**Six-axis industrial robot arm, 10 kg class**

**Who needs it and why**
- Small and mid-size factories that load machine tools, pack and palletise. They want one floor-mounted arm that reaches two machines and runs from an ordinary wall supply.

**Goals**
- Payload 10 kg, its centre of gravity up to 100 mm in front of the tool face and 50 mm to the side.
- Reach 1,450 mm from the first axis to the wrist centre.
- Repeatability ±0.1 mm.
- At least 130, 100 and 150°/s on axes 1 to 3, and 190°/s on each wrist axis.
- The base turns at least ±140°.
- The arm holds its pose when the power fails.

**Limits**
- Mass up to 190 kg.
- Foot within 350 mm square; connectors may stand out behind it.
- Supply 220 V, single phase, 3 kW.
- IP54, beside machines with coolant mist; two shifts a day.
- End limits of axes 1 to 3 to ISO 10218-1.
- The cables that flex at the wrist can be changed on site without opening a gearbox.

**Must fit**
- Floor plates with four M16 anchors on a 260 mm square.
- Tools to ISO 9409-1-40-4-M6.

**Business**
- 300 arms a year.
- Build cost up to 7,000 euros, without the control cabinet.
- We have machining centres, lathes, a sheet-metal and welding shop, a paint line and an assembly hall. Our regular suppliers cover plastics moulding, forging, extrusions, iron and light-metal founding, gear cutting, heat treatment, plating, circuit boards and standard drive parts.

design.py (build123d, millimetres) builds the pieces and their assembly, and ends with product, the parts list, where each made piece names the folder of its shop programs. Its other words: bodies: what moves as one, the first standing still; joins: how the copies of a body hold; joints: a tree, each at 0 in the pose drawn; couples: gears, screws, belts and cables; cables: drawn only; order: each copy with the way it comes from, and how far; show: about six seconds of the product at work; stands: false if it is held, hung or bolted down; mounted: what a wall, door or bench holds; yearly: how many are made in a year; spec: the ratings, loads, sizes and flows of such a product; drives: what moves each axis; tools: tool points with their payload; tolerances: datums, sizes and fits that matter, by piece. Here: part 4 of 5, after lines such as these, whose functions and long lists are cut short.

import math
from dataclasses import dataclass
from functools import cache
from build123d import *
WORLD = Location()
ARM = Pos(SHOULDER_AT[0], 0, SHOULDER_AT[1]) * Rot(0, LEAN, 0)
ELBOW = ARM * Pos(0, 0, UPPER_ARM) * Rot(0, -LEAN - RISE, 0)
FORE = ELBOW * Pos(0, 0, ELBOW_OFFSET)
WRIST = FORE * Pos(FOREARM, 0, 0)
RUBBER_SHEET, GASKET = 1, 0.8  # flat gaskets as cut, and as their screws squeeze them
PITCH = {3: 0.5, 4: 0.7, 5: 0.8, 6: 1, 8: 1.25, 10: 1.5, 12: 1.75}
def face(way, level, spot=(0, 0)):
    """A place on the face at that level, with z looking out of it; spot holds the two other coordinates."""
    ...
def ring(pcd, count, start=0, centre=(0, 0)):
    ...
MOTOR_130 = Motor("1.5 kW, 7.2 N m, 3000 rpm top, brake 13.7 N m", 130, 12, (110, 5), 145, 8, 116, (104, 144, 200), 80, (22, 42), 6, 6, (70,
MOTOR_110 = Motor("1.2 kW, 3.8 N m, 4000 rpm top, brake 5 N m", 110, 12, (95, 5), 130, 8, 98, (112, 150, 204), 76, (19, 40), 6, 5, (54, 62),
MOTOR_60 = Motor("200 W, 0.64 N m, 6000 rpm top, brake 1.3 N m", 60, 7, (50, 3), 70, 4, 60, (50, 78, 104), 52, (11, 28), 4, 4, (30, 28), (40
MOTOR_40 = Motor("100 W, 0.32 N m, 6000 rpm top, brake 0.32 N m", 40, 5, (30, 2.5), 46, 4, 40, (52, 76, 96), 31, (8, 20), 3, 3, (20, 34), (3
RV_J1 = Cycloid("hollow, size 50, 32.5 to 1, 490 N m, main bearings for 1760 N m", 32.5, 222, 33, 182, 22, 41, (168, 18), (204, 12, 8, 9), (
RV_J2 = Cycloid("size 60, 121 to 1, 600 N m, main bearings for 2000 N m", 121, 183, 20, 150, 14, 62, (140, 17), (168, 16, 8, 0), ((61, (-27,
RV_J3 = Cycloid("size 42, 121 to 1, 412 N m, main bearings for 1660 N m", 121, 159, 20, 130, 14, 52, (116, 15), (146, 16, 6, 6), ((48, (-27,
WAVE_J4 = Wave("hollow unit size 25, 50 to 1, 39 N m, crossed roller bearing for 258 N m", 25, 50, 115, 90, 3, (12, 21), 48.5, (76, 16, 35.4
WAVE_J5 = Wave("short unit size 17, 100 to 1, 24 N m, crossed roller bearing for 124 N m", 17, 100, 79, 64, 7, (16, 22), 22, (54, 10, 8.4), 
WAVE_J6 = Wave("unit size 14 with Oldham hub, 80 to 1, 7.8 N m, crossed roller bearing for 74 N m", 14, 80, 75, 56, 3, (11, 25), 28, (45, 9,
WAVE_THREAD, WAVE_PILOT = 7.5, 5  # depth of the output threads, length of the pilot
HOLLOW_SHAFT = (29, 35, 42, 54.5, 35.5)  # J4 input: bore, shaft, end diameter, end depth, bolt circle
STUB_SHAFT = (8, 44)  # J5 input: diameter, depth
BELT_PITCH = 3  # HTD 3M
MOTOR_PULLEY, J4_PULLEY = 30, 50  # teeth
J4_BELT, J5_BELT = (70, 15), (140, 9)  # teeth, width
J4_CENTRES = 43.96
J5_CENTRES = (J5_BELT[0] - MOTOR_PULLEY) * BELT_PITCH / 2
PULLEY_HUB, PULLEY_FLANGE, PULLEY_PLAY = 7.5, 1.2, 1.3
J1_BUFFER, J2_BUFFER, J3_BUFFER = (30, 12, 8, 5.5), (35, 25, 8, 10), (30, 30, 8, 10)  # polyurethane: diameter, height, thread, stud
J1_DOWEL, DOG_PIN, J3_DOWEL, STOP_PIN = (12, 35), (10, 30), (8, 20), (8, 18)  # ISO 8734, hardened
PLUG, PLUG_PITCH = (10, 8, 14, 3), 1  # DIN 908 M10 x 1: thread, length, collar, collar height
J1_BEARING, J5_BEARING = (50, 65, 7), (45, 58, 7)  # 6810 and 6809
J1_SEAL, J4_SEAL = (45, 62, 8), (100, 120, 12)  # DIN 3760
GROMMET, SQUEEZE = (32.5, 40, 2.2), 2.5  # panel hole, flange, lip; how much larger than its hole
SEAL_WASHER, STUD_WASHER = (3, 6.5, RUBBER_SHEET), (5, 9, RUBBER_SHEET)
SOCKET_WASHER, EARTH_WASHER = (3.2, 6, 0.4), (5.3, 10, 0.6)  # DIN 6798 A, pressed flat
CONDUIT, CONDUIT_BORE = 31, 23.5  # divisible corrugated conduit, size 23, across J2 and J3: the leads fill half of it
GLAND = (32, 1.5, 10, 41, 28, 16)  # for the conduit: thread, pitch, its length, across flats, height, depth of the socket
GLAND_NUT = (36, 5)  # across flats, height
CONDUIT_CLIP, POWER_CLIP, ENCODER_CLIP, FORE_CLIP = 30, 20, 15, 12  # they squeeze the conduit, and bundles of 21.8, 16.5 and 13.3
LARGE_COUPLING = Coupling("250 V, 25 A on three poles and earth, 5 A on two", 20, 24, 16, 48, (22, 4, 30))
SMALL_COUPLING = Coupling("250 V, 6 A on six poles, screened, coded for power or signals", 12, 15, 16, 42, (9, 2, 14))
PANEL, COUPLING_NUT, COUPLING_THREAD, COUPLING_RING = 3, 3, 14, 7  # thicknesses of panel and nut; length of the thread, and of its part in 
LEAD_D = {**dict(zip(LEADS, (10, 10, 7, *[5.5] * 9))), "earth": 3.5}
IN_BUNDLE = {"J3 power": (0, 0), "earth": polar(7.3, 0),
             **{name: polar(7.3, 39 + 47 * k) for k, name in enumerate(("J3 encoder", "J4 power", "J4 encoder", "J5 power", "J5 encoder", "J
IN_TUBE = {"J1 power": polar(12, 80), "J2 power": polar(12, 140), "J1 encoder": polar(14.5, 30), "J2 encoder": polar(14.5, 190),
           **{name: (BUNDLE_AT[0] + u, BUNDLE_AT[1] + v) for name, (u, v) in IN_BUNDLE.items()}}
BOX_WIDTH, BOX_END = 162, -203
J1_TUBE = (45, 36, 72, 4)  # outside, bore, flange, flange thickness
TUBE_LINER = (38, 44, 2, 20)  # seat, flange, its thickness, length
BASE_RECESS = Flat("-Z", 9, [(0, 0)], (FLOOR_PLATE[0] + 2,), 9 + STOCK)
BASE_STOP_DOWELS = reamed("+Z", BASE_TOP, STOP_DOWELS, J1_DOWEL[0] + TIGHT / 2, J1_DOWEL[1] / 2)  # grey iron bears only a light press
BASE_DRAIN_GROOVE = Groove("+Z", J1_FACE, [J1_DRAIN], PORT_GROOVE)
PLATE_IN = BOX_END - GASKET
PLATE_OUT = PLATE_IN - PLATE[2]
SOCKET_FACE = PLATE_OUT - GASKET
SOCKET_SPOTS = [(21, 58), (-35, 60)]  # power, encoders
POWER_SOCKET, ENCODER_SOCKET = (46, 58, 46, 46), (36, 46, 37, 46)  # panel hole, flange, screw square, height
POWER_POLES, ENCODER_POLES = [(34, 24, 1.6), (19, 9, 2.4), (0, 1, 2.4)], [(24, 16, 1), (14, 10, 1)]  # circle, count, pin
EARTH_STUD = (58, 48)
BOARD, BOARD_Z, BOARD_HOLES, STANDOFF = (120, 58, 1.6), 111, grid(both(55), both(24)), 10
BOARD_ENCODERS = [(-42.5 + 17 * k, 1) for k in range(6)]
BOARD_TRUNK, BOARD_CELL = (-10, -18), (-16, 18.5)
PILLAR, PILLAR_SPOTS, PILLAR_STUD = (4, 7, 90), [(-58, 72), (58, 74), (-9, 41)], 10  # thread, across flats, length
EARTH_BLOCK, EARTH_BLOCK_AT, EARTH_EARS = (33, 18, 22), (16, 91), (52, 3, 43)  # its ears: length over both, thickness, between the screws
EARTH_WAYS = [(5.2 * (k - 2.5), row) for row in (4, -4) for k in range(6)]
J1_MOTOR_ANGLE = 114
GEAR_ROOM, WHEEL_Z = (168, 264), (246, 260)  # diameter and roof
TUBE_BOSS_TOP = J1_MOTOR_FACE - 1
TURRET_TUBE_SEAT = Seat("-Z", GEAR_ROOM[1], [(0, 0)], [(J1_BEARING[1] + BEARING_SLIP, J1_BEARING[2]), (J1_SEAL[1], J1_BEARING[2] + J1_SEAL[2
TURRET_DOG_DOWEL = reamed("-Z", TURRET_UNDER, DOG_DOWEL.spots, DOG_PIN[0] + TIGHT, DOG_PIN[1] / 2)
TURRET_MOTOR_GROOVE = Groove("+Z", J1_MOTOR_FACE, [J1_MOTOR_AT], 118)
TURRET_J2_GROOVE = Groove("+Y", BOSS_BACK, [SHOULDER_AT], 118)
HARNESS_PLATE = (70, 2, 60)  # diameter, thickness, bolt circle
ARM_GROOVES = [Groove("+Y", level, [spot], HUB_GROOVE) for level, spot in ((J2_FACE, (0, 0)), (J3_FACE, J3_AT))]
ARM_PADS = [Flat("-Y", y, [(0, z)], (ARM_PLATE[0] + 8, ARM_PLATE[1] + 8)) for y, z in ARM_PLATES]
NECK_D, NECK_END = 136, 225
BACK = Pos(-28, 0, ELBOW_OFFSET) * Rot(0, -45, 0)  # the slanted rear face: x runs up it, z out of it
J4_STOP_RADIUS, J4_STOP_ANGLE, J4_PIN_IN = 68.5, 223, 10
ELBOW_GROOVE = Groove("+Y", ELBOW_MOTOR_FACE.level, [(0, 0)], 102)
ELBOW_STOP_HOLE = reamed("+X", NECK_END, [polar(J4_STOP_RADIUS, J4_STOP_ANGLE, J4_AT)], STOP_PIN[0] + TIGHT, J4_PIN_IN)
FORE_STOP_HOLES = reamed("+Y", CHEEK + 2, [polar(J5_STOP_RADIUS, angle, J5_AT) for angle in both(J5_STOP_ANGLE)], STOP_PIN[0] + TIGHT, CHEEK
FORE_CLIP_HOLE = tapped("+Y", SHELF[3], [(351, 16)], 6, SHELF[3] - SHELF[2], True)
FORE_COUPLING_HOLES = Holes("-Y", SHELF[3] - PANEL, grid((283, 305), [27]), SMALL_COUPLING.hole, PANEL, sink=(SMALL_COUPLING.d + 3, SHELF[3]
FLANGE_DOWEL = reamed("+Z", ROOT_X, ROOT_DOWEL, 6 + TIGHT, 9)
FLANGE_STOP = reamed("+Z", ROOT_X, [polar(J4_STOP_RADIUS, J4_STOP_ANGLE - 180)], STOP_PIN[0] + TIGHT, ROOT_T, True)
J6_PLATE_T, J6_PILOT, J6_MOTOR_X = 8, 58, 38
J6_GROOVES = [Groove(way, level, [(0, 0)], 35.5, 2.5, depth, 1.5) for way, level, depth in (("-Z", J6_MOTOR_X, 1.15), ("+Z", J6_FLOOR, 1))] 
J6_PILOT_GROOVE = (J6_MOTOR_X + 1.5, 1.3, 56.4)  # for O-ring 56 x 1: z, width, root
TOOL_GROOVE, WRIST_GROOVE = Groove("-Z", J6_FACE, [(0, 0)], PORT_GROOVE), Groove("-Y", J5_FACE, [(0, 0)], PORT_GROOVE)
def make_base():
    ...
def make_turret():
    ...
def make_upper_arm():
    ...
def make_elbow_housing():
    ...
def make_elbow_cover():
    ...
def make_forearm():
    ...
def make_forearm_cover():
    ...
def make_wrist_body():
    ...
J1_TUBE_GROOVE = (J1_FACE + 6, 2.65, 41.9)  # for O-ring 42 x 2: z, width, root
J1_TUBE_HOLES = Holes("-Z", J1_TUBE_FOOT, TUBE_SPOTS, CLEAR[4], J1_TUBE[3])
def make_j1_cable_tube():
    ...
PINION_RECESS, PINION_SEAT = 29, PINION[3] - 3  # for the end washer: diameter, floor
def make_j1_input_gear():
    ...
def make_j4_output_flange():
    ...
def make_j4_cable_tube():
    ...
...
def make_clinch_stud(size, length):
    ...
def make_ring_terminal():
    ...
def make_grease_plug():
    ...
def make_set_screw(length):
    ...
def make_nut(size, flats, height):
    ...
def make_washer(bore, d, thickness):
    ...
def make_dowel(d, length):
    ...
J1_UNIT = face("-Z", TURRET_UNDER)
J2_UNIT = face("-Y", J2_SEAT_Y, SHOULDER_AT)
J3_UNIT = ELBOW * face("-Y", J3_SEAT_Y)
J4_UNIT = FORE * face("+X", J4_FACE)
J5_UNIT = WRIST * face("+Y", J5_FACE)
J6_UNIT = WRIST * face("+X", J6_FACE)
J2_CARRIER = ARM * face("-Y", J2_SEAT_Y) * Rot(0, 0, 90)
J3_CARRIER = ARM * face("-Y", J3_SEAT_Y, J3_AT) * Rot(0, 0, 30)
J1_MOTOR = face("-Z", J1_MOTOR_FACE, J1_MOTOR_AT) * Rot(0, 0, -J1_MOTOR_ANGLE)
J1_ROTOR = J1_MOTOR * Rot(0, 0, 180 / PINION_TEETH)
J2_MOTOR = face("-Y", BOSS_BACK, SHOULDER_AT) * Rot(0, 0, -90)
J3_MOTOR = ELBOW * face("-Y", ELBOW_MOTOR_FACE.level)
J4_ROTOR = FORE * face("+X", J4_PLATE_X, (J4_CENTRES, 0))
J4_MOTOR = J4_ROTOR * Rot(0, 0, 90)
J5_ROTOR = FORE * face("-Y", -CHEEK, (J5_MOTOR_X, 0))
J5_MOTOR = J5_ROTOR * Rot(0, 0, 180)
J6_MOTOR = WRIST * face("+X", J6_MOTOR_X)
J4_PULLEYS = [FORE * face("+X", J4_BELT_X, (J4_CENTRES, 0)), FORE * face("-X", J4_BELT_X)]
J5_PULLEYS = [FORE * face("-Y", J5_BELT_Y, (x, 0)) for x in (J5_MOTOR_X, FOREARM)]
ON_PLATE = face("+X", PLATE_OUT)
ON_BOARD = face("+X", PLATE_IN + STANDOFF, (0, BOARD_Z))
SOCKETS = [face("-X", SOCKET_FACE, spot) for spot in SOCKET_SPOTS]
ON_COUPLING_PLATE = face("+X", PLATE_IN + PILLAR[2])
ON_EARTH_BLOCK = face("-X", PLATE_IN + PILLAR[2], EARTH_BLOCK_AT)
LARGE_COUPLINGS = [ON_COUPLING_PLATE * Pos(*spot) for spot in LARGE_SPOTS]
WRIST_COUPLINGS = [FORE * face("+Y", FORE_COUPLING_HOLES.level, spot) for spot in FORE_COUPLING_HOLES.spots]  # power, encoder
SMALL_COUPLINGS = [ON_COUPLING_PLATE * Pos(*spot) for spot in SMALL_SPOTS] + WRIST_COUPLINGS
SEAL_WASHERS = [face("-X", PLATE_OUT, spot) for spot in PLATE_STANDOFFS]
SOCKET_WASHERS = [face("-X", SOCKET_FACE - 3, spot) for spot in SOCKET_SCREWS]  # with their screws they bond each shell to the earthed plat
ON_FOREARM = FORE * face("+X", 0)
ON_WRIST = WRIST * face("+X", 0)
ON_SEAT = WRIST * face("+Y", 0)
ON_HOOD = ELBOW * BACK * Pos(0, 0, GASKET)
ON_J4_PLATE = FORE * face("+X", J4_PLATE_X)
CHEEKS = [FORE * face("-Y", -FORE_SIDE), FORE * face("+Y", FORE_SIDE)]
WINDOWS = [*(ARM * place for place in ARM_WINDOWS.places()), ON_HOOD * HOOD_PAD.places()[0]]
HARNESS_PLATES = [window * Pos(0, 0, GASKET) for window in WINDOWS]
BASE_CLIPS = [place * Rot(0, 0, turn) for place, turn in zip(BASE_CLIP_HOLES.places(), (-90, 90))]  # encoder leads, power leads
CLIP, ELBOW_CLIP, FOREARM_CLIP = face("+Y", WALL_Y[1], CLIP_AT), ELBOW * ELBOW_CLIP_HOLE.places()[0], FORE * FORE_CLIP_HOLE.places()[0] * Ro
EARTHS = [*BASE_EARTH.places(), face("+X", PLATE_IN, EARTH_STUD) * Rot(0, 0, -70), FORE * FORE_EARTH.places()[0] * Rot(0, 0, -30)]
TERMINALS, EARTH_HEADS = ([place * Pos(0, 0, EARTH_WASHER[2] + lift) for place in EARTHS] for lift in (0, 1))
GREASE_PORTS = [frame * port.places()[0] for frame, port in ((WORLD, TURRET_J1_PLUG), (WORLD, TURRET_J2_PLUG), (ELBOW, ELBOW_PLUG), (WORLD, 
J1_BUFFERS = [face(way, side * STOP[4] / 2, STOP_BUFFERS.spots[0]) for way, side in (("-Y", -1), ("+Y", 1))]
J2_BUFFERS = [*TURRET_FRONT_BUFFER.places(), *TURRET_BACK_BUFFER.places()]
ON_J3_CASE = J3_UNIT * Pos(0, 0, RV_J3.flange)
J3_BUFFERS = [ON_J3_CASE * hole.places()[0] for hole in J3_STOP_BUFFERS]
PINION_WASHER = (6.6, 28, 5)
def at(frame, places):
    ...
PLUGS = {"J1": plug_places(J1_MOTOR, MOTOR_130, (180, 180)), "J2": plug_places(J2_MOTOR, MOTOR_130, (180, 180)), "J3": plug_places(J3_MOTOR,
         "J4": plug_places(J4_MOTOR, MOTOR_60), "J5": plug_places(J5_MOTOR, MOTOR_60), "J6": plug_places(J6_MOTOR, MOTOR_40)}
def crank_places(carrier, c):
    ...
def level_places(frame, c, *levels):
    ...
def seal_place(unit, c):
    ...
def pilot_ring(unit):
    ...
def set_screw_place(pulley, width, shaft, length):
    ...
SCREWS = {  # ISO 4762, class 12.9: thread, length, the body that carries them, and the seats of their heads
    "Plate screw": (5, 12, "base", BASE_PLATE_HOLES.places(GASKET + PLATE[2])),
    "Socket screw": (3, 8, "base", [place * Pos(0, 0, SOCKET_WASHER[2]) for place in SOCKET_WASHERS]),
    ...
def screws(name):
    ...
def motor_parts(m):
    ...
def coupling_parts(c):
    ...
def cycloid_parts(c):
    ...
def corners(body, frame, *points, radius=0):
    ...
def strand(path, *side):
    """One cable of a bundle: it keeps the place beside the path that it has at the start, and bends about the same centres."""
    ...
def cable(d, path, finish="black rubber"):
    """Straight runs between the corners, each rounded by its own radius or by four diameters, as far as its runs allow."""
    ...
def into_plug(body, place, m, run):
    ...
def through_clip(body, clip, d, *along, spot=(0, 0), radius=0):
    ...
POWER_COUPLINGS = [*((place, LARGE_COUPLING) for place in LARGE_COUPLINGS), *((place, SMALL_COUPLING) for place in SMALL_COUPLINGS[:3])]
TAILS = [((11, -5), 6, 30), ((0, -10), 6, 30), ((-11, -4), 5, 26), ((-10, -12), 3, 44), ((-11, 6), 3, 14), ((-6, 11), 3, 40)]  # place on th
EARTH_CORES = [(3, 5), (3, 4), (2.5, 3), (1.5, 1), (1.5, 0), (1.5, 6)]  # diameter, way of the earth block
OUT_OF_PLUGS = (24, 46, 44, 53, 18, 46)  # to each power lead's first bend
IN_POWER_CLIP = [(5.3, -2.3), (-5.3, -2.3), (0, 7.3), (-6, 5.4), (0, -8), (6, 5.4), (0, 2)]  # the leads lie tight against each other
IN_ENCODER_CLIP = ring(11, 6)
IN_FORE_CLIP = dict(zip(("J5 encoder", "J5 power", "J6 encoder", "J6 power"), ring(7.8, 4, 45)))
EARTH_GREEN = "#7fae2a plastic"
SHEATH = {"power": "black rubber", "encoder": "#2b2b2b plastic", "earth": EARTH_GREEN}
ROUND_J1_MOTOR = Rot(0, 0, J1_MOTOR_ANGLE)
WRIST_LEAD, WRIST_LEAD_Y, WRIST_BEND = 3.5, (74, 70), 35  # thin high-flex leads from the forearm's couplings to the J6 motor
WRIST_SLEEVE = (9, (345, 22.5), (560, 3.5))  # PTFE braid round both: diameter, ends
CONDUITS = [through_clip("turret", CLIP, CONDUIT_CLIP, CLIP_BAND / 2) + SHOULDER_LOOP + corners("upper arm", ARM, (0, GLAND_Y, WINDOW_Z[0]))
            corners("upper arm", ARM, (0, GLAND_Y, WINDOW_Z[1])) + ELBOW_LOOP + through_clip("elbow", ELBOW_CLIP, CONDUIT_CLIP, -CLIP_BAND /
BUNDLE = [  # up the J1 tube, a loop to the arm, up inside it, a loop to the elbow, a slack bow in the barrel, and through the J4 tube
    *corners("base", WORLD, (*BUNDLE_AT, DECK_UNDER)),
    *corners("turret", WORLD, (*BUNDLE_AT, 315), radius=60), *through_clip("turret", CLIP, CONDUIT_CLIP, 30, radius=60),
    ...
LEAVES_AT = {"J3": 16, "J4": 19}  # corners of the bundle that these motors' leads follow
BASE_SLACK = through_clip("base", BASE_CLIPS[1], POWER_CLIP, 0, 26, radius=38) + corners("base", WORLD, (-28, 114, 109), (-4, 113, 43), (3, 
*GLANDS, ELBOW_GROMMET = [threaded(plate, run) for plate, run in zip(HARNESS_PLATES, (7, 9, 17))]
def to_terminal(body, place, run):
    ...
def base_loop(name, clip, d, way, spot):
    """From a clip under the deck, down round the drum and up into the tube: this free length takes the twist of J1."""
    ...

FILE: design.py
def start_of(name):
    """From its coupling or the board to the J1 tube, with slack that lets the connector plate be drawn out by 100 to change the cell."""
    if name == "earth":
        return to_terminal("base", TERMINALS[1], 22)[::-1] + corners("base", WORLD, (-104, 58, 126), (-50, 62, 126)) + base_loop(name, BASE_CLIPS[1], POWER_CLIP, -1, IN_POWER_CLIP[6])
    k = int(name[1]) - 1
    if name.endswith("power"):
        (place, c), (u, v) = POWER_COUPLINGS[k], IN_POWER_CLIP[k]
        slack = corners("base", place, (0, 0, c.length), (0, 0, c.length + OUT_OF_PLUGS[k])) + strand(BASE_SLACK, 0, -u, -v)[3:0:-1]
        return slack + base_loop(name, BASE_CLIPS[1], POWER_CLIP, -1, (u, v))[1:]
    across, up = BOARD_ENCODERS[k]
    over_couplings = [(x, y, BOARD_Z + up) for x, y in ((PLATE_IN + STANDOFF + BOARD[2], across), (0.4 * across - 70, across), (0.4 * across - 62, -0.25 * across - 96))]
    return corners("base", WORLD, *over_couplings, (0.4 * across - 40, -0.2 * across - 108, 15)) + base_loop(name, BASE_CLIPS[0], ENCODER_CLIP, 1, IN_ENCODER_CLIP[k])


def to_earth_block(way, run):
    return corners("base", ON_EARTH_BLOCK, *[(*EARTH_WAYS[way], EARTH_BLOCK[2] + z) for z in (run, -10)])


def tail(k):
    """The loose phase and brake cores from the power socket to one coupling."""
    (place, c), ((u, v), d, bend) = POWER_COUPLINGS[k], TAILS[k]
    back = face("+X", SOCKET_FACE + 18, SOCKET_SPOTS[0])
    return cable(d, corners("base", back, (u, v, 0), (u, v, 14)) + corners("base", place, (0, 0, back.position.X + bend - place.position.X), (0, 0, -c.back)))


def earth_core(k):
    """From a coupling's earth pole to the earth block."""
    (place, c), (d, way) = POWER_COUPLINGS[k], EARTH_CORES[k]
    return cable(d, corners("base", place, *[(0, 0.3 * c.d, -z) for z in (c.back, EARTH_BLOCK[2] + 4 * d)]) + to_earth_block(way, 4 * d), EARTH_GREEN)


def in_forearm(name, beyond=26):
    return through_clip("forearm", FOREARM_CLIP, FORE_CLIP, -45, beyond, spot=IN_FORE_CLIP[name])


def behind_shelf(name, coupling, run):
    """From the forearm's clip round the shelf, into the back of a coupling."""
    turn = corners("forearm", FORE, (FORE_CLIP_HOLE.spots[0][0] + 26, FORE_COUPLING_HOLES.level - run, 2 * IN_FORE_CLIP[name][0]))
    return in_forearm(name) + turn + corners("forearm", coupling, (0, 0, -run), (0, 0, -SMALL_COUPLING.back))


def wrist_lead(k, kind):
    """Straight under the far cover, and in one bend of ten diameters down the J5 axis. The bend keeps its shape; the whole length takes the twist."""
    y, (x, z) = WRIST_LEAD_Y[k], FORE_COUPLING_HOLES.spots[k]
    plug_end = corners("wrist", PLUGS["J6"][k], (0, 0, MOTOR_40.plug[1]))
    bends = corners("forearm", FORE, (x, y, z), radius=WRIST_BEND) + corners("wrist", WRIST, (J6_MOTOR_X - MOTOR_40.sockets[k], y, 0), radius=WRIST_BEND)
    return cable(WRIST_LEAD, corners("forearm", WRIST_COUPLINGS[k], (0, 0, SMALL_COUPLING.length)) + bends + plug_end, SHEATH[kind])


def round_j1_motor(name, z, out, aside=68):
    return [*corners("turret", WORLD, (*IN_TUBE[name], z)), *corners("turret", ROUND_J1_MOTOR, (24, aside, z), (out, aside, z))]


BRANCHES = {
    "J1 power": round_j1_motor("J1 power", 342, 171.4) + into_plug("turret", PLUGS["J1"][0], MOTOR_130, 57),
    "J1 encoder": round_j1_motor("J1 encoder", 354, 153.4) + into_plug("turret", PLUGS["J1"][1], MOTOR_130, 47),
    "J2 power": round_j1_motor("J2 power", 330, 190) + corners("turret", WORLD, (-20, 190, 335)) + into_plug("turret", PLUGS["J2"][0], MOTOR_130, 60),
    "J2 encoder": round_j1_motor("J2 encoder", 318, 190) + into_plug("turret", PLUGS["J2"][1], MOTOR_130, 90),
    "J3 power": corners("elbow", ELBOW, (-89, 125, 50), (-60, 152, 80), (63, 152, 80)) + into_plug("elbow", PLUGS["J3"][0], MOTOR_110, 20),
    "J3 encoder": corners("elbow", ELBOW, (-96, 130, 52), (-66, 200, 72), (52, 238, 72)) + into_plug("elbow", PLUGS["J3"][1], MOTOR_110, 20),
    "J4 power": corners("elbow", FORE, (50, -14, -12), (60, -14, 64)) + into_plug("elbow", PLUGS["J4"][0], MOTOR_60, 22),
    "J4 encoder": corners("elbow", FORE, (27, -8, -12), (27, -8, 57)) + into_plug("elbow", PLUGS["J4"][1], MOTOR_60, 19),
    "J5 power": in_forearm("J5 power", 18) + into_plug("forearm", PLUGS["J5"][0], MOTOR_60, 8),
    "J5 encoder": in_forearm("J5 encoder") + into_plug("forearm", PLUGS["J5"][1], MOTOR_60, 19),
    "J6 power": behind_shelf("J6 power", WRIST_COUPLINGS[0], 46),
    "J6 encoder": behind_shelf("J6 encoder", WRIST_COUPLINGS[1], 38),
    "earth": corners("forearm", FORE, (285, -16, -7)) + to_terminal("forearm", TERMINALS[3], 8)}


def lead(name):
    middle = strand(BUNDLE, *IN_BUNDLE[name])[1:LEAVES_AT.get(name[:2])] if name in IN_BUNDLE else []
    return cable(LEAD_D[name], start_of(name) + middle + BRANCHES[name], SHEATH[name.split()[-1]])


# The cabinet (220 V single phase, 3 kW) is left out; its two-channel stop circuit cuts the six drives and drops the brakes.
# Rails: motor phases 200 V from one drive each, by the power socket; brakes 24 V, 3.4 A in all, one relay each, by the power socket;
#   encoders 5 V, 0.6 A, by the encoder socket and the board's fuse; turn counters 3.6 V, 0.3 mA, from the board's lithium cell.
# Power cables (U, V, W, earth and a brake pair): J1 and J2, 8 A, 23 A peak, 1.5 mm2; J3, 6 A, 18 A peak, 1 mm2;
#   J4 and J5, 1.5 A, 5 A peak, and J6, 1 A, 3 A peak, 0.35 mm2.
# Encoder cables (5 V, cell, an RS-485 pair and a screen) run from each encoder to a keyed plug on the board; the trunk takes them on to the socket and the drives' inputs.
#   Each screen has a pole of its own, and the board joins it to the trunk's screen, which ends on the socket's shell, and by its four standoffs to the earthed plate.
# The power socket gives 25 A poles to the nine phases of J1 to J3 and to earth, and 13 A poles to the other nine phases and the twelve brake cores.
#   Tails lead from it to six couplings, into which the power cables plug.
# Earth: a wire of 2.5 mm2 runs from the power socket to the earth block, and from there one each to the connector plate's stud and to the base; another from the base to the forearm.
#   Each motor's earth core passes its coupling to a way of its own in the block; by the motor's bare flange it bonds the link that carries the motor.
# The leads are robot cable for 360 degrees of twist a metre. They are free from the base's clips to the tube seal (J1) and from the elbow's grommet to the forearm's clip (J4).
#   J5 twists only the two wrist leads, which plug in at both ends and are changed under the far cover.
# The upper arm holds only sheathed cables. Fuses and the residual current breaker are in the cabinet.
CABLES = [
    *map(lead, LEAD_D),
    *(cable(CONDUIT, path, "black plastic") for path in CONDUITS),
    wrist_lead(0, "power"), wrist_lead(1, "encoder"),
    cable(WRIST_SLEEVE[0], corners("forearm", FORE, *[(x, sum(WRIST_LEAD_Y) / 2, z) for x, z in WRIST_SLEEVE[1:]]), "white plastic"),
    cable(8, corners("base", ON_BOARD, (*BOARD_TRUNK, BOARD[2]), (*BOARD_TRUNK, 36)) + corners("base", SOCKETS[1], (-4, 7, -50), (-4, 7, -18))),
    *map(tail, range(6)), *map(earth_core, range(6)),
    cable(LEAD_D["earth"], corners("base", SOCKETS[0], (0, 0, -18), (0, 0, -48)) + to_earth_block(9, 20), EARTH_GREEN),
    cable(LEAD_D["earth"], to_terminal("base", TERMINALS[2], 12)[::-1] + corners("base", TERMINALS[2], (-28, 0, 36)) + to_earth_block(11, 10), EARTH_GREEN),
    cable(LEAD_D["earth"], to_terminal("base", TERMINALS[0], 16)[::-1] + corners("base", WORLD, (-108, -54, 128), (-172, -54, 126), (-172, 0, 124)) + to_earth_block(7, 30), EARTH_GREEN),
]


if __name__ == "__main__":
    stator_130, rotor_130, brake_130, encoder_130, angled_plug = motor_parts(MOTOR_130)
    stator_110, rotor_110, brake_110, encoder_110, _ = motor_parts(MOTOR_110)
    stator_60, rotor_60, brake_60, encoder_60, plug_60 = motor_parts(MOTOR_60)
    stator_40, rotor_40, brake_40, encoder_40, plug_40 = motor_parts(MOTOR_40)
    j1_case, j1_carrier, j1_bearing, j1_disc, j1_crank = cycloid_parts(RV_J1)
    j2_case, j2_carrier, j2_bearing, j2_disc, j2_crank = cycloid_parts(RV_J2)
    j3_case, j3_carrier, j3_bearing, j3_disc, j3_crank = cycloid_parts(RV_J3)
    standoff, gland, gland_nut, clip = make_nut(3, 5.5, STANDOFF), make_gland(), make_nut(GLAND[0], *GLAND_NUT), make_p_clip(CONDUIT_CLIP)
    pillar, pillar_stud = make_nut(*PILLAR), make_clinch_stud(PILLAR[0], PILLAR_STUD)
    large_socket, large_nut, large_plug = coupling_parts(LARGE_COUPLING)
    small_socket, small_nut, small_plug = coupling_parts(SMALL_COUPLING)
    j1_buffer, j2_buffer, j3_buffer = make_buffer(*J1_BUFFER), make_buffer(*J2_BUFFER), make_buffer(*J3_BUFFER)

    j1_dowel, j3_dowel, stop_pin = make_dowel(*J1_DOWEL), make_dowel(*J3_DOWEL), make_dowel(*STOP_PIN)
    grease_plug, arm_plate, harness_plate, harness_gasket = make_grease_plug(), make_arm_plate(), make_harness_plate(), make_harness_gasket()
    terminal, earth_washer, socket_washer, seal_washer = make_ring_terminal(), make_washer(*EARTH_WASHER), make_washer(*SOCKET_WASHER), make_washer(*SEAL_WASHER)
    forearm_cover, forearm_gasket, set_screw = make_forearm_cover(), make_forearm_gasket(), make_set_screw(4)
    motor_ring, hub_ring, port_ring, j6_ring = (make_o_ring(*groove.o_ring) for groove in (TURRET_J2_GROOVE, ARM_GROOVES[0], TOOL_GROOVE, J6_GROOVES[0]))

    assembly = Compound(children=[
        WORLD * make_base(),  # Base-1
        face("-X", BOX_END) * Rot(0, 0, 180) * make_connector_gasket(),  # Connector gasket-1
        ON_PLATE * make_connector_plate(),  # Connector plate-1
        face("-X", PLATE_OUT, SOCKET_SPOTS[0]) * make_socket_gasket(POWER_SOCKET),  # Power socket gasket-1
        face("-X", PLATE_OUT, SOCKET_SPOTS[1]) * make_socket_gasket(ENCODER_SOCKET),  # Socket gasket-1
        *[place * seal_washer for place in SEAL_WASHERS],  # Sealing washer
        *[place * socket_washer for place in SOCKET_WASHERS],  # Socket lock washer
        SOCKETS[0] * make_panel_socket(POWER_SOCKET, POWER_POLES),  # Power socket-1
        SOCKETS[1] * make_panel_socket(ENCODER_SOCKET, ENCODER_POLES),  # Encoder socket-1
        SOCKETS[0] * make_socket_cap(POWER_SOCKET),  # Power socket cap-1
        SOCKETS[1] * make_socket_cap(ENCODER_SOCKET),  # Socket cap-1
        *[face("+X", PLATE_IN, spot) * standoff for spot in PLATE_STANDOFFS],  # Standoff
        ON_BOARD * make_battery_board(),  # Battery board-1
        *[ON_PLATE * Pos(*spot) * pillar_stud for spot in PILLAR_SPOTS],  # Clinch stud
        *[face("+X", PLATE_IN, spot) * pillar for spot in PILLAR_SPOTS],  # Long standoff
        ON_COUPLING_PLATE * make_coupling_plate(),  # Coupling plate-1
        ON_EARTH_BLOCK * make_earth_block(),  # Earth block-1
        *[place * large_socket for place in LARGE_COUPLINGS],  # Large coupling socket
        *[place * Pos(0, 0, PANEL) * large_nut for place in LARGE_COUPLINGS],  # Large coupling nut
        *[place * large_plug for place in LARGE_COUPLINGS],  # Large coupling plug
        *[place * small_socket for place in SMALL_COUPLINGS],  # Small coupling socket
        *[place * Pos(0, 0, PANEL) * small_nut for place in SMALL_COUPLINGS],  # Small coupling nut
        *[place * small_plug for place in SMALL_COUPLINGS],  # Small coupling plug
        BASE_RECESS.places()[0] * make_floor_gasket(),  # Floor gasket-1
        BASE_RECESS.places(GASKET)[0] * make_floor_plate(),  # Floor plate-1
        Pos(0, 0, TUBE_BOSS_TOP) * make_tube_seal(),  # Tube seal-1
        Pos(0, 0, J1_TUBE_HOLES.level) * make_tube_liner(),  # Tube liner-1
        *[place * clip for place in (CLIP, ELBOW_CLIP)],  # Harness clip
        BASE_CLIPS[1] * make_p_clip(POWER_CLIP),  # Power lead clip-1
        BASE_CLIPS[0] * make_p_clip(ENCODER_CLIP),  # Encoder lead clip-1
        FOREARM_CLIP * make_p_clip(FORE_CLIP),  # Forearm clip-1
        *[place * earth_washer for place in EARTHS],  # Earth lock washer
        *[place * terminal for place in TERMINALS],  # Earth terminal
        face("-X", PLATE_OUT, EARTH_STUD) * make_washer(*STUD_WASHER),  # Stud sealing washer-1
        EARTH_HEADS[2] * make_nut(5, 8, 4.7),  # Earth nut-1
        WORLD * make_j1_stop_block(),  # J1 stop block-1
        *[place * j1_buffer for place in J1_BUFFERS],  # Stop buffer
        *[place * j1_dowel for place in BASE_STOP_DOWELS.places(-BASE_STOP_DOWELS.depth)],  # J1 stop dowel
        TURRET_DOG_DOWEL.places(-TURRET_DOG_DOWEL.depth)[0] * make_dowel(*DOG_PIN),  # J1 dog dowel-1
        *[place * port_ring for place in (BASE_DRAIN_GROOVE.ring_place(), WRIST * WRIST_GROOVE.ring_place(), ON_WRIST * TOOL_GROOVE.ring_place())],  # Output O-ring
        WORLD * make_j1_cable_tube(),  # J1 cable tube-1
        Pos(0, 0, J1_TUBE_GROOVE[0] + J1_TUBE_GROOVE[1] / 2) * make_o_ring(J1_TUBE_GROOVE[2], 2),  # Tube O-ring-1

        J1_UNIT * j1_case,  # J1 reducer case-1
        J1_UNIT * j1_carrier,  # J1 reducer carrier-1
        *[place * j1_bearing for place in level_places(J1_UNIT, RV_J1, 1, 4)],  # J1 main bearing
        seal_place(J1_UNIT, RV_J1) * make_cycloid_seal(RV_J1),  # J1 output seal-1
        *[place * j1_disc for place in level_places(J1_UNIT, RV_J1, 2, 3)],  # J1 cycloid disc
        *[place * j1_crank for place in crank_places(J1_UNIT, RV_J1)],  # J1 crankshaft
        Rot(0, 0, J1_MOTOR_ANGLE) * make_centre_gear(),  # J1 centre gear-1
        pilot_ring(J1_UNIT) * make_o_ring(RV_J1.body - 4, 2.5),  # J1 reducer O-ring-1
        WORLD * make_turret(),  # Turret-1
        Pos(0, 0, GEAR_ROOM[1]) * make_sliding_ring(J1_BEARING[1], J1_BEARING[0], J1_BEARING[2]),  # J1 gear bearing outer ring-1
        Pos(0, 0, GEAR_ROOM[1]) * make_tight_ring(*J1_BEARING),  # J1 gear bearing inner ring-1
        face("-Z", GEAR_ROOM[1] + TURRET_TUBE_SEAT.steps[1][1]) * make_shaft_seal(*J1_SEAL),  # J1 shaft seal-1
        J1_UNIT * make_j1_stop_dog(),  # J1 stop dog-1
        *[place * j2_buffer for place in J2_BUFFERS],  # J2 stop buffer
        *[place * grease_plug for place in GREASE_PORTS],  # Grease plug
        *[place * motor_ring for place in (TURRET_MOTOR_GROOVE.ring_place(), TURRET_J2_GROOVE.ring_place())],  # Motor O-ring
        *[place * stator_130 for place in (J1_MOTOR, J2_MOTOR)],  # Motor 130 stator
        *[place * rotor_130 for place in (J1_ROTOR, J2_MOTOR)],  # Motor 130 rotor
        *[place * brake_130 for place in (J1_MOTOR, J2_MOTOR)],  # Motor 130 brake
        *[place * encoder_130 for place in (J1_MOTOR, J2_MOTOR)],  # Motor 130 encoder
        *[place * angled_plug for place in PLUGS["J1"] + PLUGS["J2"] + PLUGS["J3"]],  # Angled plug
        J1_ROTOR * make_j1_input_gear(),  # J1 input gear-1
        J1_ROTOR * Pos(0, 0, PINION_SEAT) * make_washer(*PINION_WASHER),  # Gear washer-1

        J2_UNIT * j2_case,  # J2 reducer case-1
        J2_CARRIER * j2_carrier,  # J2 reducer carrier-1
        *[place * j2_bearing for place in level_places(J2_UNIT, RV_J2, 1, 4)],  # J2 main bearing
        seal_place(J2_UNIT, RV_J2) * make_cycloid_seal(RV_J2),  # J2 output seal-1
        *[place * j2_disc for place in level_places(J2_CARRIER, RV_J2, 2, 3)],  # J2 cycloid disc
        *[place * j2_crank for place in crank_places(J2_CARRIER, RV_J2)],  # J2 crankshaft
        J2_MOTOR * make_input_gear(RV_J2, MOTOR_130, J2_GEAR_END),  # J2 input gear-1
        pilot_ring(J2_UNIT) * make_o_ring(RV_J2.body - 4, 2.5),  # J2 reducer O-ring-1
        ARM * make_upper_arm(),  # Upper arm-1
        *[ARM * pad.places()[0] * arm_plate for pad in ARM_PADS],  # Arm plate
        *[place * harness_gasket for place in WINDOWS],  # Harness gasket
        *[place * harness_plate for place in HARNESS_PLATES],  # Harness plate
        *[place * Pos(0, 0, HARNESS_PLATE[1]) * gland for place in GLANDS],  # Conduit gland
        *[place * Rot(180, 0, 0) * gland_nut for place in GLANDS],  # Gland nut
        *[ARM * groove.ring_place() * hub_ring for groove in ARM_GROOVES],  # Hub O-ring
        ELBOW_GROMMET * make_grommet({name: (u, -v) for name, (u, v) in IN_BUNDLE.items() if not name.startswith("J3")}),  # Elbow grommet-1

        J3_UNIT * j3_case,  # J3 reducer case-1
        J3_CARRIER * j3_carrier,  # J3 reducer carrier-1
        *[place * j3_bearing for place in level_places(J3_UNIT, RV_J3, 1, 4)],  # J3 main bearing
        seal_place(J3_UNIT, RV_J3) * make_cycloid_seal(RV_J3),  # J3 output seal-1
        *[place * j3_disc for place in level_places(J3_CARRIER, RV_J3, 2, 3)],  # J3 cycloid disc
        *[place * j3_crank for place in crank_places(J3_CARRIER, RV_J3)],  # J3 crankshaft
        J3_MOTOR * make_input_gear(RV_J3, MOTOR_110, J3_GEAR_END),  # J3 input gear-1
        pilot_ring(J3_UNIT) * make_o_ring(RV_J3.body - 4, 2.5),  # J3 reducer O-ring-1
        ON_J3_CASE * make_j3_stop_block(),  # J3 stop block-1
        *[place * j3_buffer for place in J3_BUFFERS],  # J3 stop buffer
        *[ON_J3_CASE * place * j3_dowel for place in J3_STOP_DOWELS.places(-J3_STOP_DOWELS.depth)],  # J3 stop dowel
        ELBOW * make_elbow_housing(),  # Elbow housing-1
        ELBOW * ELBOW_GROOVE.ring_place() * make_o_ring(*ELBOW_GROOVE.o_ring),  # J3 motor O-ring-1
        J3_MOTOR * stator_110,  # Motor 110 stator-1
        J3_MOTOR * rotor_110,  # Motor 110 rotor-1
        J3_MOTOR * brake_110,  # Motor 110 brake-1
        J3_MOTOR * encoder_110,  # Motor 110 encoder-1
        ELBOW * BACK * make_elbow_gasket(),  # Elbow gasket-1
        ON_HOOD * make_elbow_cover(),  # Elbow cover-1

        ON_J4_PLATE * make_j4_motor_plate(),  # J4 motor plate-1
        *[place * stator_60 for place in (J4_MOTOR, J5_MOTOR)],  # Motor 60 stator
        *[place * rotor_60 for place in (J4_ROTOR, J5_ROTOR)],  # Motor 60 rotor
        *[place * brake_60 for place in (J4_MOTOR, J5_MOTOR)],  # Motor 60 brake
        *[place * encoder_60 for place in (J4_MOTOR, J5_MOTOR)],  # Motor 60 encoder
        *[place * plug_60 for place in PLUGS["J4"] + PLUGS["J5"]],  # Motor plug
        J4_PULLEYS[0] * make_pulley(MOTOR_PULLEY, J4_BELT[1], MOTOR_60.shaft[0], 1),  # J4 motor pulley-1
        J4_PULLEYS[1] * make_pulley(J4_PULLEY, J4_BELT[1], HOLLOW_SHAFT[0]),  # J4 reducer pulley-1
        J4_PULLEYS[0] * Rot(0, 0, 180) * make_belt(*J4_BELT, J4_PULLEY, J4_CENTRES),  # J4 belt-1
        set_screw_place(J4_PULLEYS[0], J4_BELT[1], MOTOR_60.shaft[0], 4) * set_screw,  # Pulley set screw-1
        J4_UNIT * make_wave_housing(WAVE_J4),  # J4 circular spline-1
        J4_UNIT * make_wave_output(WAVE_J4),  # J4 flexspline-1
        J4_UNIT * make_wave_input(WAVE_J4),  # J4 wave generator-1
        FORE * face("-X", NECK_END) * make_shaft_seal(*J4_SEAL),  # J4 shaft seal-1
        ON_FOREARM * make_j4_output_flange(),  # J4 output flange-1
        ON_FOREARM * make_j4_cable_tube(),  # J4 cable tube-1
        *[place * stop_pin for place in at(ON_FOREARM, FLANGE_STOP.places(-STOP_PIN[1])) + at(ELBOW, ELBOW_STOP_HOLE.places(-J4_PIN_IN))],  # J4 stop pin
        ON_FOREARM * FLANGE_DOWEL.places(-8)[0] * make_dowel(6, 16),  # Root dowel-1

        FORE * make_forearm(),  # Forearm-1
        *[FORE * place * stop_pin for place in FORE_STOP_HOLES.places(-STOP_PIN[1])],  # J5 stop pin
        *[place * forearm_gasket for place in CHEEKS],  # Forearm gasket
        *[place * Pos(0, 0, GASKET) * forearm_cover for place in CHEEKS],  # Forearm cover
        J5_ROTOR * make_j5_motor_plate(),  # J5 motor plate-1
        J5_PULLEYS[0] * make_pulley(MOTOR_PULLEY, J5_BELT[1], MOTOR_60.shaft[0]),  # J5 motor pulley-1
        J5_PULLEYS[1] * make_pulley(MOTOR_PULLEY, J5_BELT[1], STUB_SHAFT[0], 1),  # J5 reducer pulley-1
        J5_PULLEYS[0] * make_belt(*J5_BELT, MOTOR_PULLEY, J5_CENTRES),  # J5 belt-1
        set_screw_place(J5_PULLEYS[0], J5_BELT[1], MOTOR_60.shaft[0], 4) * set_screw,  # Pulley set screw-2
        set_screw_place(J5_PULLEYS[1], J5_BELT[1], STUB_SHAFT[0], 4) * set_screw,  # Pulley set screw-3
        J5_UNIT * make_wave_housing(WAVE_J5),  # J5 circular spline-1
        J5_UNIT * make_wave_output(WAVE_J5),  # J5 flexspline-1
        J5_UNIT * make_wave_input(WAVE_J5),  # J5 wave generator-1
        ON_SEAT * make_j5_bearing_seat(),  # J5 bearing seat-1
        ON_SEAT * Pos(0, 0, SEAT_TIP) * make_tight_ring(J5_BEARING[1], J5_BEARING[0], J5_BEARING[2]),  # J5 bearing outer ring-1
        ON_SEAT * Pos(0, 0, SEAT_TIP) * make_sliding_ring(*J5_BEARING),  # J5 bearing inner ring-1

        WRIST * make_wrist_body(),  # Wrist body-1
        ON_WRIST * make_j6_motor_flange(),  # J6 motor flange-1
        *[ON_WRIST * groove.ring_place() * j6_ring for groove in J6_GROOVES],  # J6 O-ring
        ON_WRIST * Pos(0, 0, J6_PILOT_GROOVE[0] + J6_PILOT_GROOVE[1] / 2) * make_o_ring(J6_PILOT_GROOVE[2], 1),  # Wrist O-ring-1
        J6_MOTOR * stator_40,  # Motor 40 stator-1
        J6_MOTOR * rotor_40,  # Motor 40 rotor-1
        J6_MOTOR * brake_40,  # Motor 40 brake-1
        J6_MOTOR * encoder_40,  # Motor 40 encoder-1
        *[place * plug_40 for place in PLUGS["J6"]],  # Wrist plug
        J6_UNIT * make_wave_housing(WAVE_J6),  # J6 circular spline-1
        J6_UNIT * make_wave_output(WAVE_J6),  # J6 flexspline-1
        J6_UNIT * make_wave_input(WAVE_J6),  # J6 wave generator-1
        ON_WRIST * make_tool_flange(),  # Tool flange-1

        *[place * screw for place, screw in screws("Plate screw")],  # Plate screw
        *[place * screw for place, screw in screws("Socket screw")],  # Socket screw
        *[place * screw for place, screw in screws("Standoff screw")],  # Standoff screw
        *[place * screw for place, screw in screws("Board screw")],  # Board screw
        *[place * screw for place, screw in screws("Coupling plate screw")],  # Coupling plate screw
        *[place * screw for place, screw in screws("Earth block screw")],  # Earth block screw
        *[place * screw for place, screw in screws("Floor plate screw")],  # Floor plate screw
        *[place * screw for place, screw in screws("Earth screw")],  # Earth screw
        *[place * screw for place, screw in screws("Base clip screw")],  # Base clip screw
        *[place * screw for place, screw in screws("Earth stud screw")],  # Earth stud screw
        *[place * screw for place, screw in screws("Stop block screw")],  # Stop block screw
        *[place * screw for place, screw in screws("J1 carrier screw")],  # J1 carrier screw
        *[place * screw for place, screw in screws("J1 tube screw")],  # J1 tube screw
        *[place * screw for place, screw in screws("J1 case screw")],  # J1 case screw
        *[place * screw for place, screw in screws("J1 dog screw")],  # J1 dog screw
        *[place * screw for place, screw in screws("J1 motor screw")],  # J1 motor screw
        *[place * screw for place, screw in screws("J1 gear screw")],  # J1 gear screw
        *[place * screw for place, screw in screws("J2 case screw")],  # J2 case screw
        *[place * screw for place, screw in screws("J2 motor screw")],  # J2 motor screw
        *[place * screw for place, screw in screws("J2 gear screw")],  # J2 gear screw
        *[place * screw for place, screw in screws("Clip screw")],  # Clip screw
        *[place * screw for place, screw in screws("J2 carrier screw")],  # J2 carrier screw
        *[place * screw for place, screw in screws("Arm plate screw")],  # Arm plate screw
        *[place * screw for place, screw in screws("Arm window screw")],  # Arm window screw
        *[place * screw for place, screw in screws("J3 carrier screw")],  # J3 carrier screw
        *[place * screw for place, screw in screws("J3 case screw")],  # J3 case screw
        *[place * screw for place, screw in screws("J3 block screw")],  # J3 block screw
        *[place * screw for place, screw in screws("J3 motor screw")],  # J3 motor screw
        *[place * screw for place, screw in screws("J3 gear screw")],  # J3 gear screw
        *[place * screw for place, screw in screws("J4 motor screw")],  # J4 motor screw
        *[place * screw for place, screw in screws("J4 plate screw")],  # J4 plate screw
        *[place * screw for place, screw in screws("J4 pulley screw")],  # J4 pulley screw
        *[place * screw for place, screw in screws("J4 case screw")],  # J4 case screw
        *[place * screw for place, screw in screws("Elbow clip screw")],  # Elbow clip screw
        *[place * screw for place, screw in screws("Elbow cover screw")],  # Elbow cover screw
        *[place * screw for place, screw in screws("Elbow window screw")],  # Elbow window screw
        *[place * screw for place, screw in screws("J4 output screw")],  # J4 output screw
        *[place * screw for place, screw in screws("J4 tube screw")],  # J4 tube screw
        *[place * screw for place, screw in screws("Root screw")],  # Root screw
        *[place * screw for place, screw in screws("J5 case screw")],  # J5 case screw
        *[place * screw for place, screw in screws("J5 motor screw")],  # J5 motor screw
        *[place * screw for place, screw in screws("J5 plate screw")],  # J5 plate screw
        *[place * screw for place, screw in screws("Seat screw")],  # Seat screw
        *[place * screw for place, screw in screws("Forearm clip screw")],  # Forearm clip screw
        *[place * screw for place, screw in screws("Forearm earth screw")],  # Forearm earth screw
        *[place * screw for place, screw in screws("Near cover screw")],  # Near cover screw
        *[place * screw for place, screw in screws("Far cover screw")],  # Far cover screw
        *[place * screw for place, screw in screws("J5 output screw")],  # J5 output screw
        *[place * screw for place, screw in screws("J6 motor screw")],  # J6 motor screw
        *[place * screw for place, screw in screws("J6 case screw")],  # J6 case screw
        *[place * screw for place, screw in screws("J6 generator screw")],  # J6 generator screw
        *[place * screw for place, screw in screws("Tool flange screw")],  # Tool flange screw
    ])


# ================================================================ the product
def point(place, x=0, y=0, z=0):
    return [round(v, 3) for v in (place * Pos(x, y, z)).position]


def heading(place, x=0, y=0, z=1):
    return [round(v, 6) for v in (place * Pos(x, y, z)).position - place.position]


def copies(name, count):
    return [f"{name}-{k + 1}" for k in range(count)]


def screw_set(name):
    return copies(name, len(SCREWS[name][3]))


def made(name, material, finish):
    return {name: {"folder": name.lower().replace(" ", "_"), "material": material, "finish": finish}}


def bought(name, sold_as, material, finish, grams, *threads, **words):
    return {name: {"bought": sold_as, "material": material, "finish": finish, "grams": round(grams, 2 if grams < 1 else 1), **({"threads": list(threads)} if threads else {}), **words}}


def thread(size, start, end, male=False, pitch=None):
    return {"male": male, "d": size, "pitch": pitch or PITCH[size], "from": list(start), "to": list(end)}


def motor_pieces(m):
    name, sold_as = f"Motor {m.frame}", f"AC servo motor, {m.frame} frame, 200 V, {m.rating}, 24 V, keyed shaft {m.shaft[0]} x {m.shaft[1]} with oil seal, with 23-bit multi-turn absolute encoder"
    end = thread(m.end_thread, (0, 0, m.shaft[1]), (0, 0, m.shaft[1] - 2.5 * m.end_thread))
    return {**bought(f"{name} stator", sold_as, "steel", "#28282a paint", m.grams[0]), **bought(f"{name} rotor", sold_as, "steel", "steel", m.grams[1], end),
            **bought(f"{name} brake", sold_as, "steel", "#28282a paint", m.grams[2]), **bought(f"{name} encoder", sold_as, "aluminium", "#28282a paint", m.grams[3])}


def cycloid_pieces(axis, c, finish, gear):
    sold_as, (size, depth) = f"cycloidal reducer, {c.rating}, with output oil seal", c.output_thread
    holes = [thread(size, (*spot, c.height), (*spot, c.height - depth)) for spot in c.output_spots()]
    case, carrier, *inside = [share * c.grams for share in ((0.32, 0.35, 0.02, 0.065, 0.016, 0.11) if c.bore else (0.28, 0.38, 0.033, 0.088, 0.025, 0.025))]
    pieces = {**bought(f"{axis} reducer case", sold_as, "steel", finish, case), **bought(f"{axis} reducer carrier", sold_as, "steel", "steel", carrier, *holes)}
    for part, grams in zip(("main bearing", "cycloid disc", "crankshaft", gear), inside):
        pieces |= bought(f"{axis} {part}", sold_as, "hardened steel", "steel", grams)
    return pieces | bought(f"{axis} output seal", sold_as, "rubber NBR", "black rubber", c.body / 5)


def wave_pieces(axis, w, finish, *input_threads):
    sold_as, (pcd, count, size, first) = f"strain wave reducer, {w.rating}", w.output_bolts
    holes = [thread(size, (*spot, 0), (*spot, -WAVE_THREAD)) for spot in ring(pcd, count, first)]
    return {**bought(f"{axis} circular spline", sold_as, "steel", finish, w.grams[0]), **bought(f"{axis} flexspline", sold_as, "steel", "steel", w.grams[1], *holes),
            **bought(f"{axis} wave generator", sold_as, "steel", "steel", w.grams[2], *input_threads)}


def pulley_piece(name, teeth, width, bore, grams, flanges="two flanges"):
    z = -pulley_face(width) - PULLEY_HUB / 2
    hole = [thread(4, (0, 10, z), (0, bore / 2, z))] if teeth == MOTOR_PULLEY else []
    return bought(name, f"toothed pulley with {flanges}, 3M profile, {teeth} teeth, for a belt {width} wide, finish-bored to {bore}{' with keyway' if hole else ''}", "aluminium", "aluminium", grams, *hole)


def belt_piece(name, count, width):
    return bought(name, f"timing belt HTD 3M, 3 mm pitch, {width} wide, endless, {count * BELT_PITCH} long, {count} teeth", "rubber CR", "black rubber", count * width / 130)


def o_ring_piece(name, bore, cord):
    return bought(name, f"O-ring {bore:g} x {cord}, NBR 70", "rubber NBR", "black rubber", bore * cord * cord / 320)


def bearing_pieces(name, number, sizes, outer_grams, inner_grams):
    sold_as = f"deep groove ball bearing {number}, {sizes[0]} x {sizes[1]} x {sizes[2]}"
    return {**bought(f"{name} outer ring", sold_as, "bearing steel", "steel", outer_grams), **bought(f"{name} inner ring", sold_as, "bearing steel", "steel", inner_grams)}


def seal_piece(name, sizes, grams):
    return bought(name, "rotary shaft seal DIN 3760 A {} x {} x {}, NBR".format(*sizes), "rubber NBR", "black rubber", grams)


def buffer_piece(name, sizes, shore, grams, finish="#b4b5b6 plastic"):
    d, height, size, stud = sizes
    return bought(name, f"polyurethane buffer {d} x {height}, {shore} Shore A, on a steel disc with one M{size} stud", "TPU", finish, grams, thread(size, (0, 0, 0), (0, 0, -stud), True))


def pin_piece(name, d, length):
    return bought(name, f"hardened dowel pin {d} m6 x {length}, steel, ISO 8734", "hardened steel", "steel", d * d * length / 163)


def clip_piece(name, d):
    return bought(name, f"rubber-lined cable clamp for a {d} mm bundle, with an M6 eye", "steel", "zinc steel", 0.7 * d)


def coupling_pieces(name, c):
    size, mouth, end = f"M{c.thread}x1", (0, 0, COUPLING_THREAD - COUPLING_RING), (0, 0, COUPLING_THREAD)
    return {**bought(f"{name} socket", f"circular panel socket {size}, keyed, {c.rating}", "brass", "nickel", c.grams[0], thread(c.thread, (0, 0, 0), end, True, 1)),
            **bought(f"{name} nut", f"panel nut {size}, {c.d} across flats", "brass", "nickel", c.grams[1], thread(c.thread, (0, 0, 0), (0, 0, COUPLING_NUT), pitch=1)),
            **bought(f"{name} plug", f"circular cable plug with screw ring {size} and cable clamp, keyed, {c.rating}", "PA6", "black plastic", c.grams[2], thread(c.thread, mouth, end, pitch=1))}


def lock_washer_piece(name, size, sizes):
    return bought(name, "serrated lock washer M{}, DIN 6798 A, {} x {} x {}".format(size, *sizes), "spring steel", "zinc steel", size ** 3 / 450)


SILVER, BLACK = "#c9cbce paint", "#232325 paint"
BRIGHT_SCREWS = ("Socket screw", "Earth screw", "Earth stud screw", "Forearm earth screw", "J2 case screw", "J2 carrier screw", "J3 carrier screw", "Root screw",
                 "Arm plate screw", "Elbow cover screw", "Near cover screw", "Far cover screw")
PIECES = {
    **made("Base", "cast iron", BLACK),
    **made("Turret", "ductile iron", SILVER),
    **made("Upper arm", "ductile iron", SILVER),
    **made("Elbow housing", "aluminium A356", SILVER),  # the foundry delivers it, the forearm and the wrist body heat treated to T6
    **made("Elbow cover", "aluminium A356", SILVER),
    **made("Forearm", "aluminium A356", SILVER),
    **made("Forearm cover", "aluminium A356", SILVER),
    **made("Wrist body", "aluminium A356", BLACK),
    **made("J1 cable tube", "steel C45", "steel"),
    **made("J1 input gear", "case-hardening steel 16MnCr5", "steel"),
    **made("J1 stop dog", "steel C45", "zinc steel"),
    **made("J1 stop block", "structural steel S355", "blackened steel"),
    **made("J3 stop block", "steel C45", "zinc steel"),
    **made("J4 output flange", "aluminium 6061-T6", "grey anodised aluminium"),
    **made("J4 cable tube", "acetal (POM)", "white plastic"),
    **made("J5 bearing seat", "aluminium 6061-T6", "aluminium"),
    **made("J6 motor flange", "aluminium 6061-T6", "black anodised aluminium"),
    **made("Tool flange", "steel C45", "blackened steel"),
    **made("Connector plate", "steel DC01", BLACK),
    **made("Floor plate", "steel DC01", BLACK),
    **made("Arm plate", "steel DC01", SILVER),
    **made("Harness plate", "steel DC01", SILVER),
    **made("J4 motor plate", "mild steel S235", "zinc steel"),
    **made("J5 motor plate", "mild steel S235", "zinc steel"),
    **made("Connector gasket", "rubber NBR", "black rubber"),
    **made("Floor gasket", "rubber NBR", "black rubber"),
    **made("Harness gasket", "rubber NBR", "grey rubber"),
    **made("Elbow gasket", "rubber NBR", "grey rubber"),
    **made("Forearm gasket", "rubber NBR", "grey rubber"),
    **made("Battery board", "FR4", "green plastic"),
    **made("Coupling plate", "steel DC01", "zinc steel"),

    **motor_pieces(MOTOR_130), **motor_pieces(MOTOR_110), **motor_pieces(MOTOR_60), **motor_pieces(MOTOR_40),
    **cycloid_pieces("J1", RV_J1, "blackened steel", "centre gear"),
    **cycloid_pieces("J2", RV_J2, "#77797c paint", "input gear"),
    **cycloid_pieces("J3", RV_J3, "#77797c paint", "input gear"),
    **wave_pieces("J4", WAVE_J4, "steel", *(thread(3, (*spot, -HOLLOW_SHAFT[3]), (*spot, 5 - HOLLOW_SHAFT[3])) for spot in ring(HOLLOW_SHAFT[4], 6))),
    **wave_pieces("J5", WAVE_J5, "steel"),
    **wave_pieces("J6", WAVE_J6, "blackened steel"),
    **pulley_piece("J4 motor pulley", MOTOR_PULLEY, J4_BELT[1], MOTOR_60.shaft[0], 30, "one flange"),
    **pulley_piece("J4 reducer pulley", J4_PULLEY, J4_BELT[1], HOLLOW_SHAFT[0], 65),  # its supplier also drills its six screw holes
    **pulley_piece("J5 motor pulley", MOTOR_PULLEY, J5_BELT[1], MOTOR_60.shaft[0], 23),
    **pulley_piece("J5 reducer pulley", MOTOR_PULLEY, J5_BELT[1], STUB_SHAFT[0], 24, "one flange"),
    **belt_piece("J4 belt", *J4_BELT), **belt_piece("J5 belt", *J5_BELT),
    **bearing_pieces("J1 gear bearing", "6810", J1_BEARING, 20, 32), **bearing_pieces("J5 bearing", "6809-2RS", J5_BEARING, 29, 11),
    **seal_piece("J1 shaft seal", J1_SEAL, 18), **seal_piece("J4 shaft seal", J4_SEAL, 55),
    **o_ring_piece("J1 reducer O-ring", RV_J1.body - 4, 2.5), **o_ring_piece("J2 reducer O-ring", RV_J2.body - 4, 2.5), **o_ring_piece("J3 reducer O-ring", RV_J3.body - 4, 2.5),
    **o_ring_piece("Motor O-ring", *TURRET_J2_GROOVE.o_ring), **o_ring_piece("J3 motor O-ring", *ELBOW_GROOVE.o_ring), **o_ring_piece("Tube O-ring", round(J1_TUBE_GROOVE[2]), 2),
    **o_ring_piece("Hub O-ring", *ARM_GROOVES[0].o_ring), **o_ring_piece("Output O-ring", *TOOL_GROOVE.o_ring),
    **o_ring_piece("J6 O-ring", *J6_GROOVES[0].o_ring), **o_ring_piece("Wrist O-ring", round(J6_PILOT_GROOVE[2]), 1),
    **bought("Power socket", "circular panel socket, shell 32, conductive plating, keyed, 250 V 25 A on 10 poles and 13 A on 24, for motors, brakes and earth", "aluminium", "dark grey aluminium", 170),
    **bought("Encoder socket", "circular panel socket, 26 poles, conductive plating, keyed, shielded, for encoders", "aluminium", "dark grey aluminium", 100),
    **bought("Power socket gasket", "flange gasket of a circular panel socket, shell 32", "rubber NBR", "black rubber", 2),
    **bought("Power socket cap", "push-on protective cap for a 50 mm socket", "LDPE", "black plastic", 13),
    **lock_washer_piece("Socket lock washer", 3, SOCKET_WASHER), **lock_washer_piece("Earth lock washer", 5, EARTH_WASHER),
    **bought("Socket gasket", "flange gasket of a circular panel socket", "rubber NBR", "black rubber", 1.3),
    **bought("Sealing washer", "sealing washer M3, {} x {} x {}".format(*SEAL_WASHER), "rubber NBR", "black rubber", 0.1),
    **bought("Stud sealing washer", "sealing washer M5, {} x {} x {}".format(*STUD_WASHER), "rubber NBR", "black rubber", 0.1),
    **bought("Socket cap", "push-on protective cap for a 40 mm socket", "LDPE", "black plastic", 9),
    **bought("Angled plug", "angled motor plug, keyed, 250 V 23 A, IP67", "aluminium", "#141414 paint", 45),
    **bought("Motor plug", "motor plug, keyed, 250 V 9 A", "PA6", "black plastic", 4),
    **bought("Wrist plug", "small motor plug, keyed, screw-locked, with cable clamp and bend relief, 250 V 5 A", "PA6", "black plastic", 4),
    **bought("Standoff", f"hexagon standoff M3 x {STANDOFF}, female-female, 5.5 across flats", "brass", "brass", 1.6, thread(3, (0, 0, 0), (0, 0, STANDOFF))),
    **bought("Long standoff", "hexagon standoff M{0} x {2}, female-female, {1} across flats".format(*PILLAR), "brass", "brass", 24, thread(PILLAR[0], (0, 0, 0), (0, 0, PILLAR[2]))),
    **coupling_pieces("Large coupling", LARGE_COUPLING), **coupling_pieces("Small coupling", SMALL_COUPLING),
    **bought("Earth block", "protective earth distribution block, green-yellow, 12 push-in ways for 0.14 to 2.5 mm2, with screw flanges", "PA6", EARTH_GREEN, 20),
    **bought("Earth terminal", "crimp ring terminal M5, 2.5 mm2", "copper", "tin", 1),
    **buffer_piece("Stop buffer", J1_BUFFER, 90, 22, "black plastic"), **buffer_piece("J2 stop buffer", J2_BUFFER, 90, 45), **buffer_piece("J3 stop buffer", J3_BUFFER, 95, 38),
    **pin_piece("J1 stop dowel", *J1_DOWEL), **pin_piece("J1 dog dowel", *DOG_PIN), **pin_piece("J3 stop dowel", *J3_DOWEL), **pin_piece("J4 stop pin", *STOP_PIN), **pin_piece("J5 stop pin", *STOP_PIN),
    **bought("Grease plug", "screw plug DIN908 M10x1 with sealing ring, hexagon socket 5", "steel", "zinc steel", 7, thread(PLUG[0], (0, 0, 0), (0, 0, -PLUG[1]), True, PLUG_PITCH)),
    **bought("Conduit gland", f"divisible conduit gland M32x1.5 for corrugated conduit {CONDUIT} x {CONDUIT_BORE}, with sealing ring and a slit clamping insert for nine cables", "PA6", "black plastic", 34,
             thread(GLAND[0], (0, 0, 0), (0, 0, -GLAND[2]), True, GLAND[1])),
    **bought("Gland nut", "gland lock nut M32x1.5", "brass", "nickel", 13, thread(GLAND[0], (0, 0, 0), (0, 0, GLAND_NUT[1]), pitch=GLAND[1])),
    **bought("Elbow grommet", f"slit multi-cable sealing grommet for a {GROMMET[0]} mm hole, seven cables", "rubber EPDM", "black rubber", 11),
    **bought("Tube seal", f"slit multi-cable sealing grommet for a {TURRET_TUBE_SEAT.steps[2][0]} mm bore, thirteen cables", "rubber EPDM", "black rubber", 22),
    **bought("Tube liner", f"flanged cable bushing for a {TUBE_LINER[0]} mm bore, {J1_TUBE[1]} inside", "PA6", "black plastic", 4),
    **clip_piece("Harness clip", CONDUIT_CLIP), **clip_piece("Power lead clip", POWER_CLIP), **clip_piece("Encoder lead clip", ENCODER_CLIP), **clip_piece("Forearm clip", FORE_CLIP),
    **bought("Gear washer", f"shaft end washer M6, {PINION_WASHER[1]} x {PINION_WASHER[2]}, steel C45", "steel", "steel", 23),
    "Earth nut": {"bought": "ISO4032 M5"},
    "Clinch stud": {"bought": f"STUD M{PILLAR[0]}x{PILLAR_STUD}"},
    "Root dowel": {"bought": "ISO2338 6x16"},
    "Pulley set screw": {"bought": "ISO4026 M4x4"},
    **{name: {"bought": f"ISO4762 M{size}x{length} 12.9{' zinc flake' if name in BRIGHT_SCREWS else ''}", "finish": "zinc steel" if name in BRIGHT_SCREWS else "blackened steel"} for name, (size, length, _, _) in SCREWS.items()},
}


def motor_shell(m, k):
    return [f"Motor {m.frame} {part}-{k}" for part in ("stator", "brake", "encoder")]


def motor_unit(m, k):
    return [*motor_shell(m, k), f"Motor {m.frame} rotor-{k}"]


def case_side(axis):
    return [f"{axis} reducer case-1", f"{axis} output seal-1", *copies(f"{axis} main bearing", 2)]


def carrier_side(axis):
    return [f"{axis} reducer carrier-1", *copies(f"{axis} cycloid disc", 2), *copies(f"{axis} crankshaft", 3)]


def wave_unit(axis):
    return [f"{axis} {part}-1" for part in ("circular spline", "flexspline", "wave generator")]


def base_couplings(part):
    return copies(f"Large coupling {part}", 3) + copies(f"Small coupling {part}", 3)


def wrist_couplings(part):
    return copies(f"Small coupling {part}", 5)[3:]
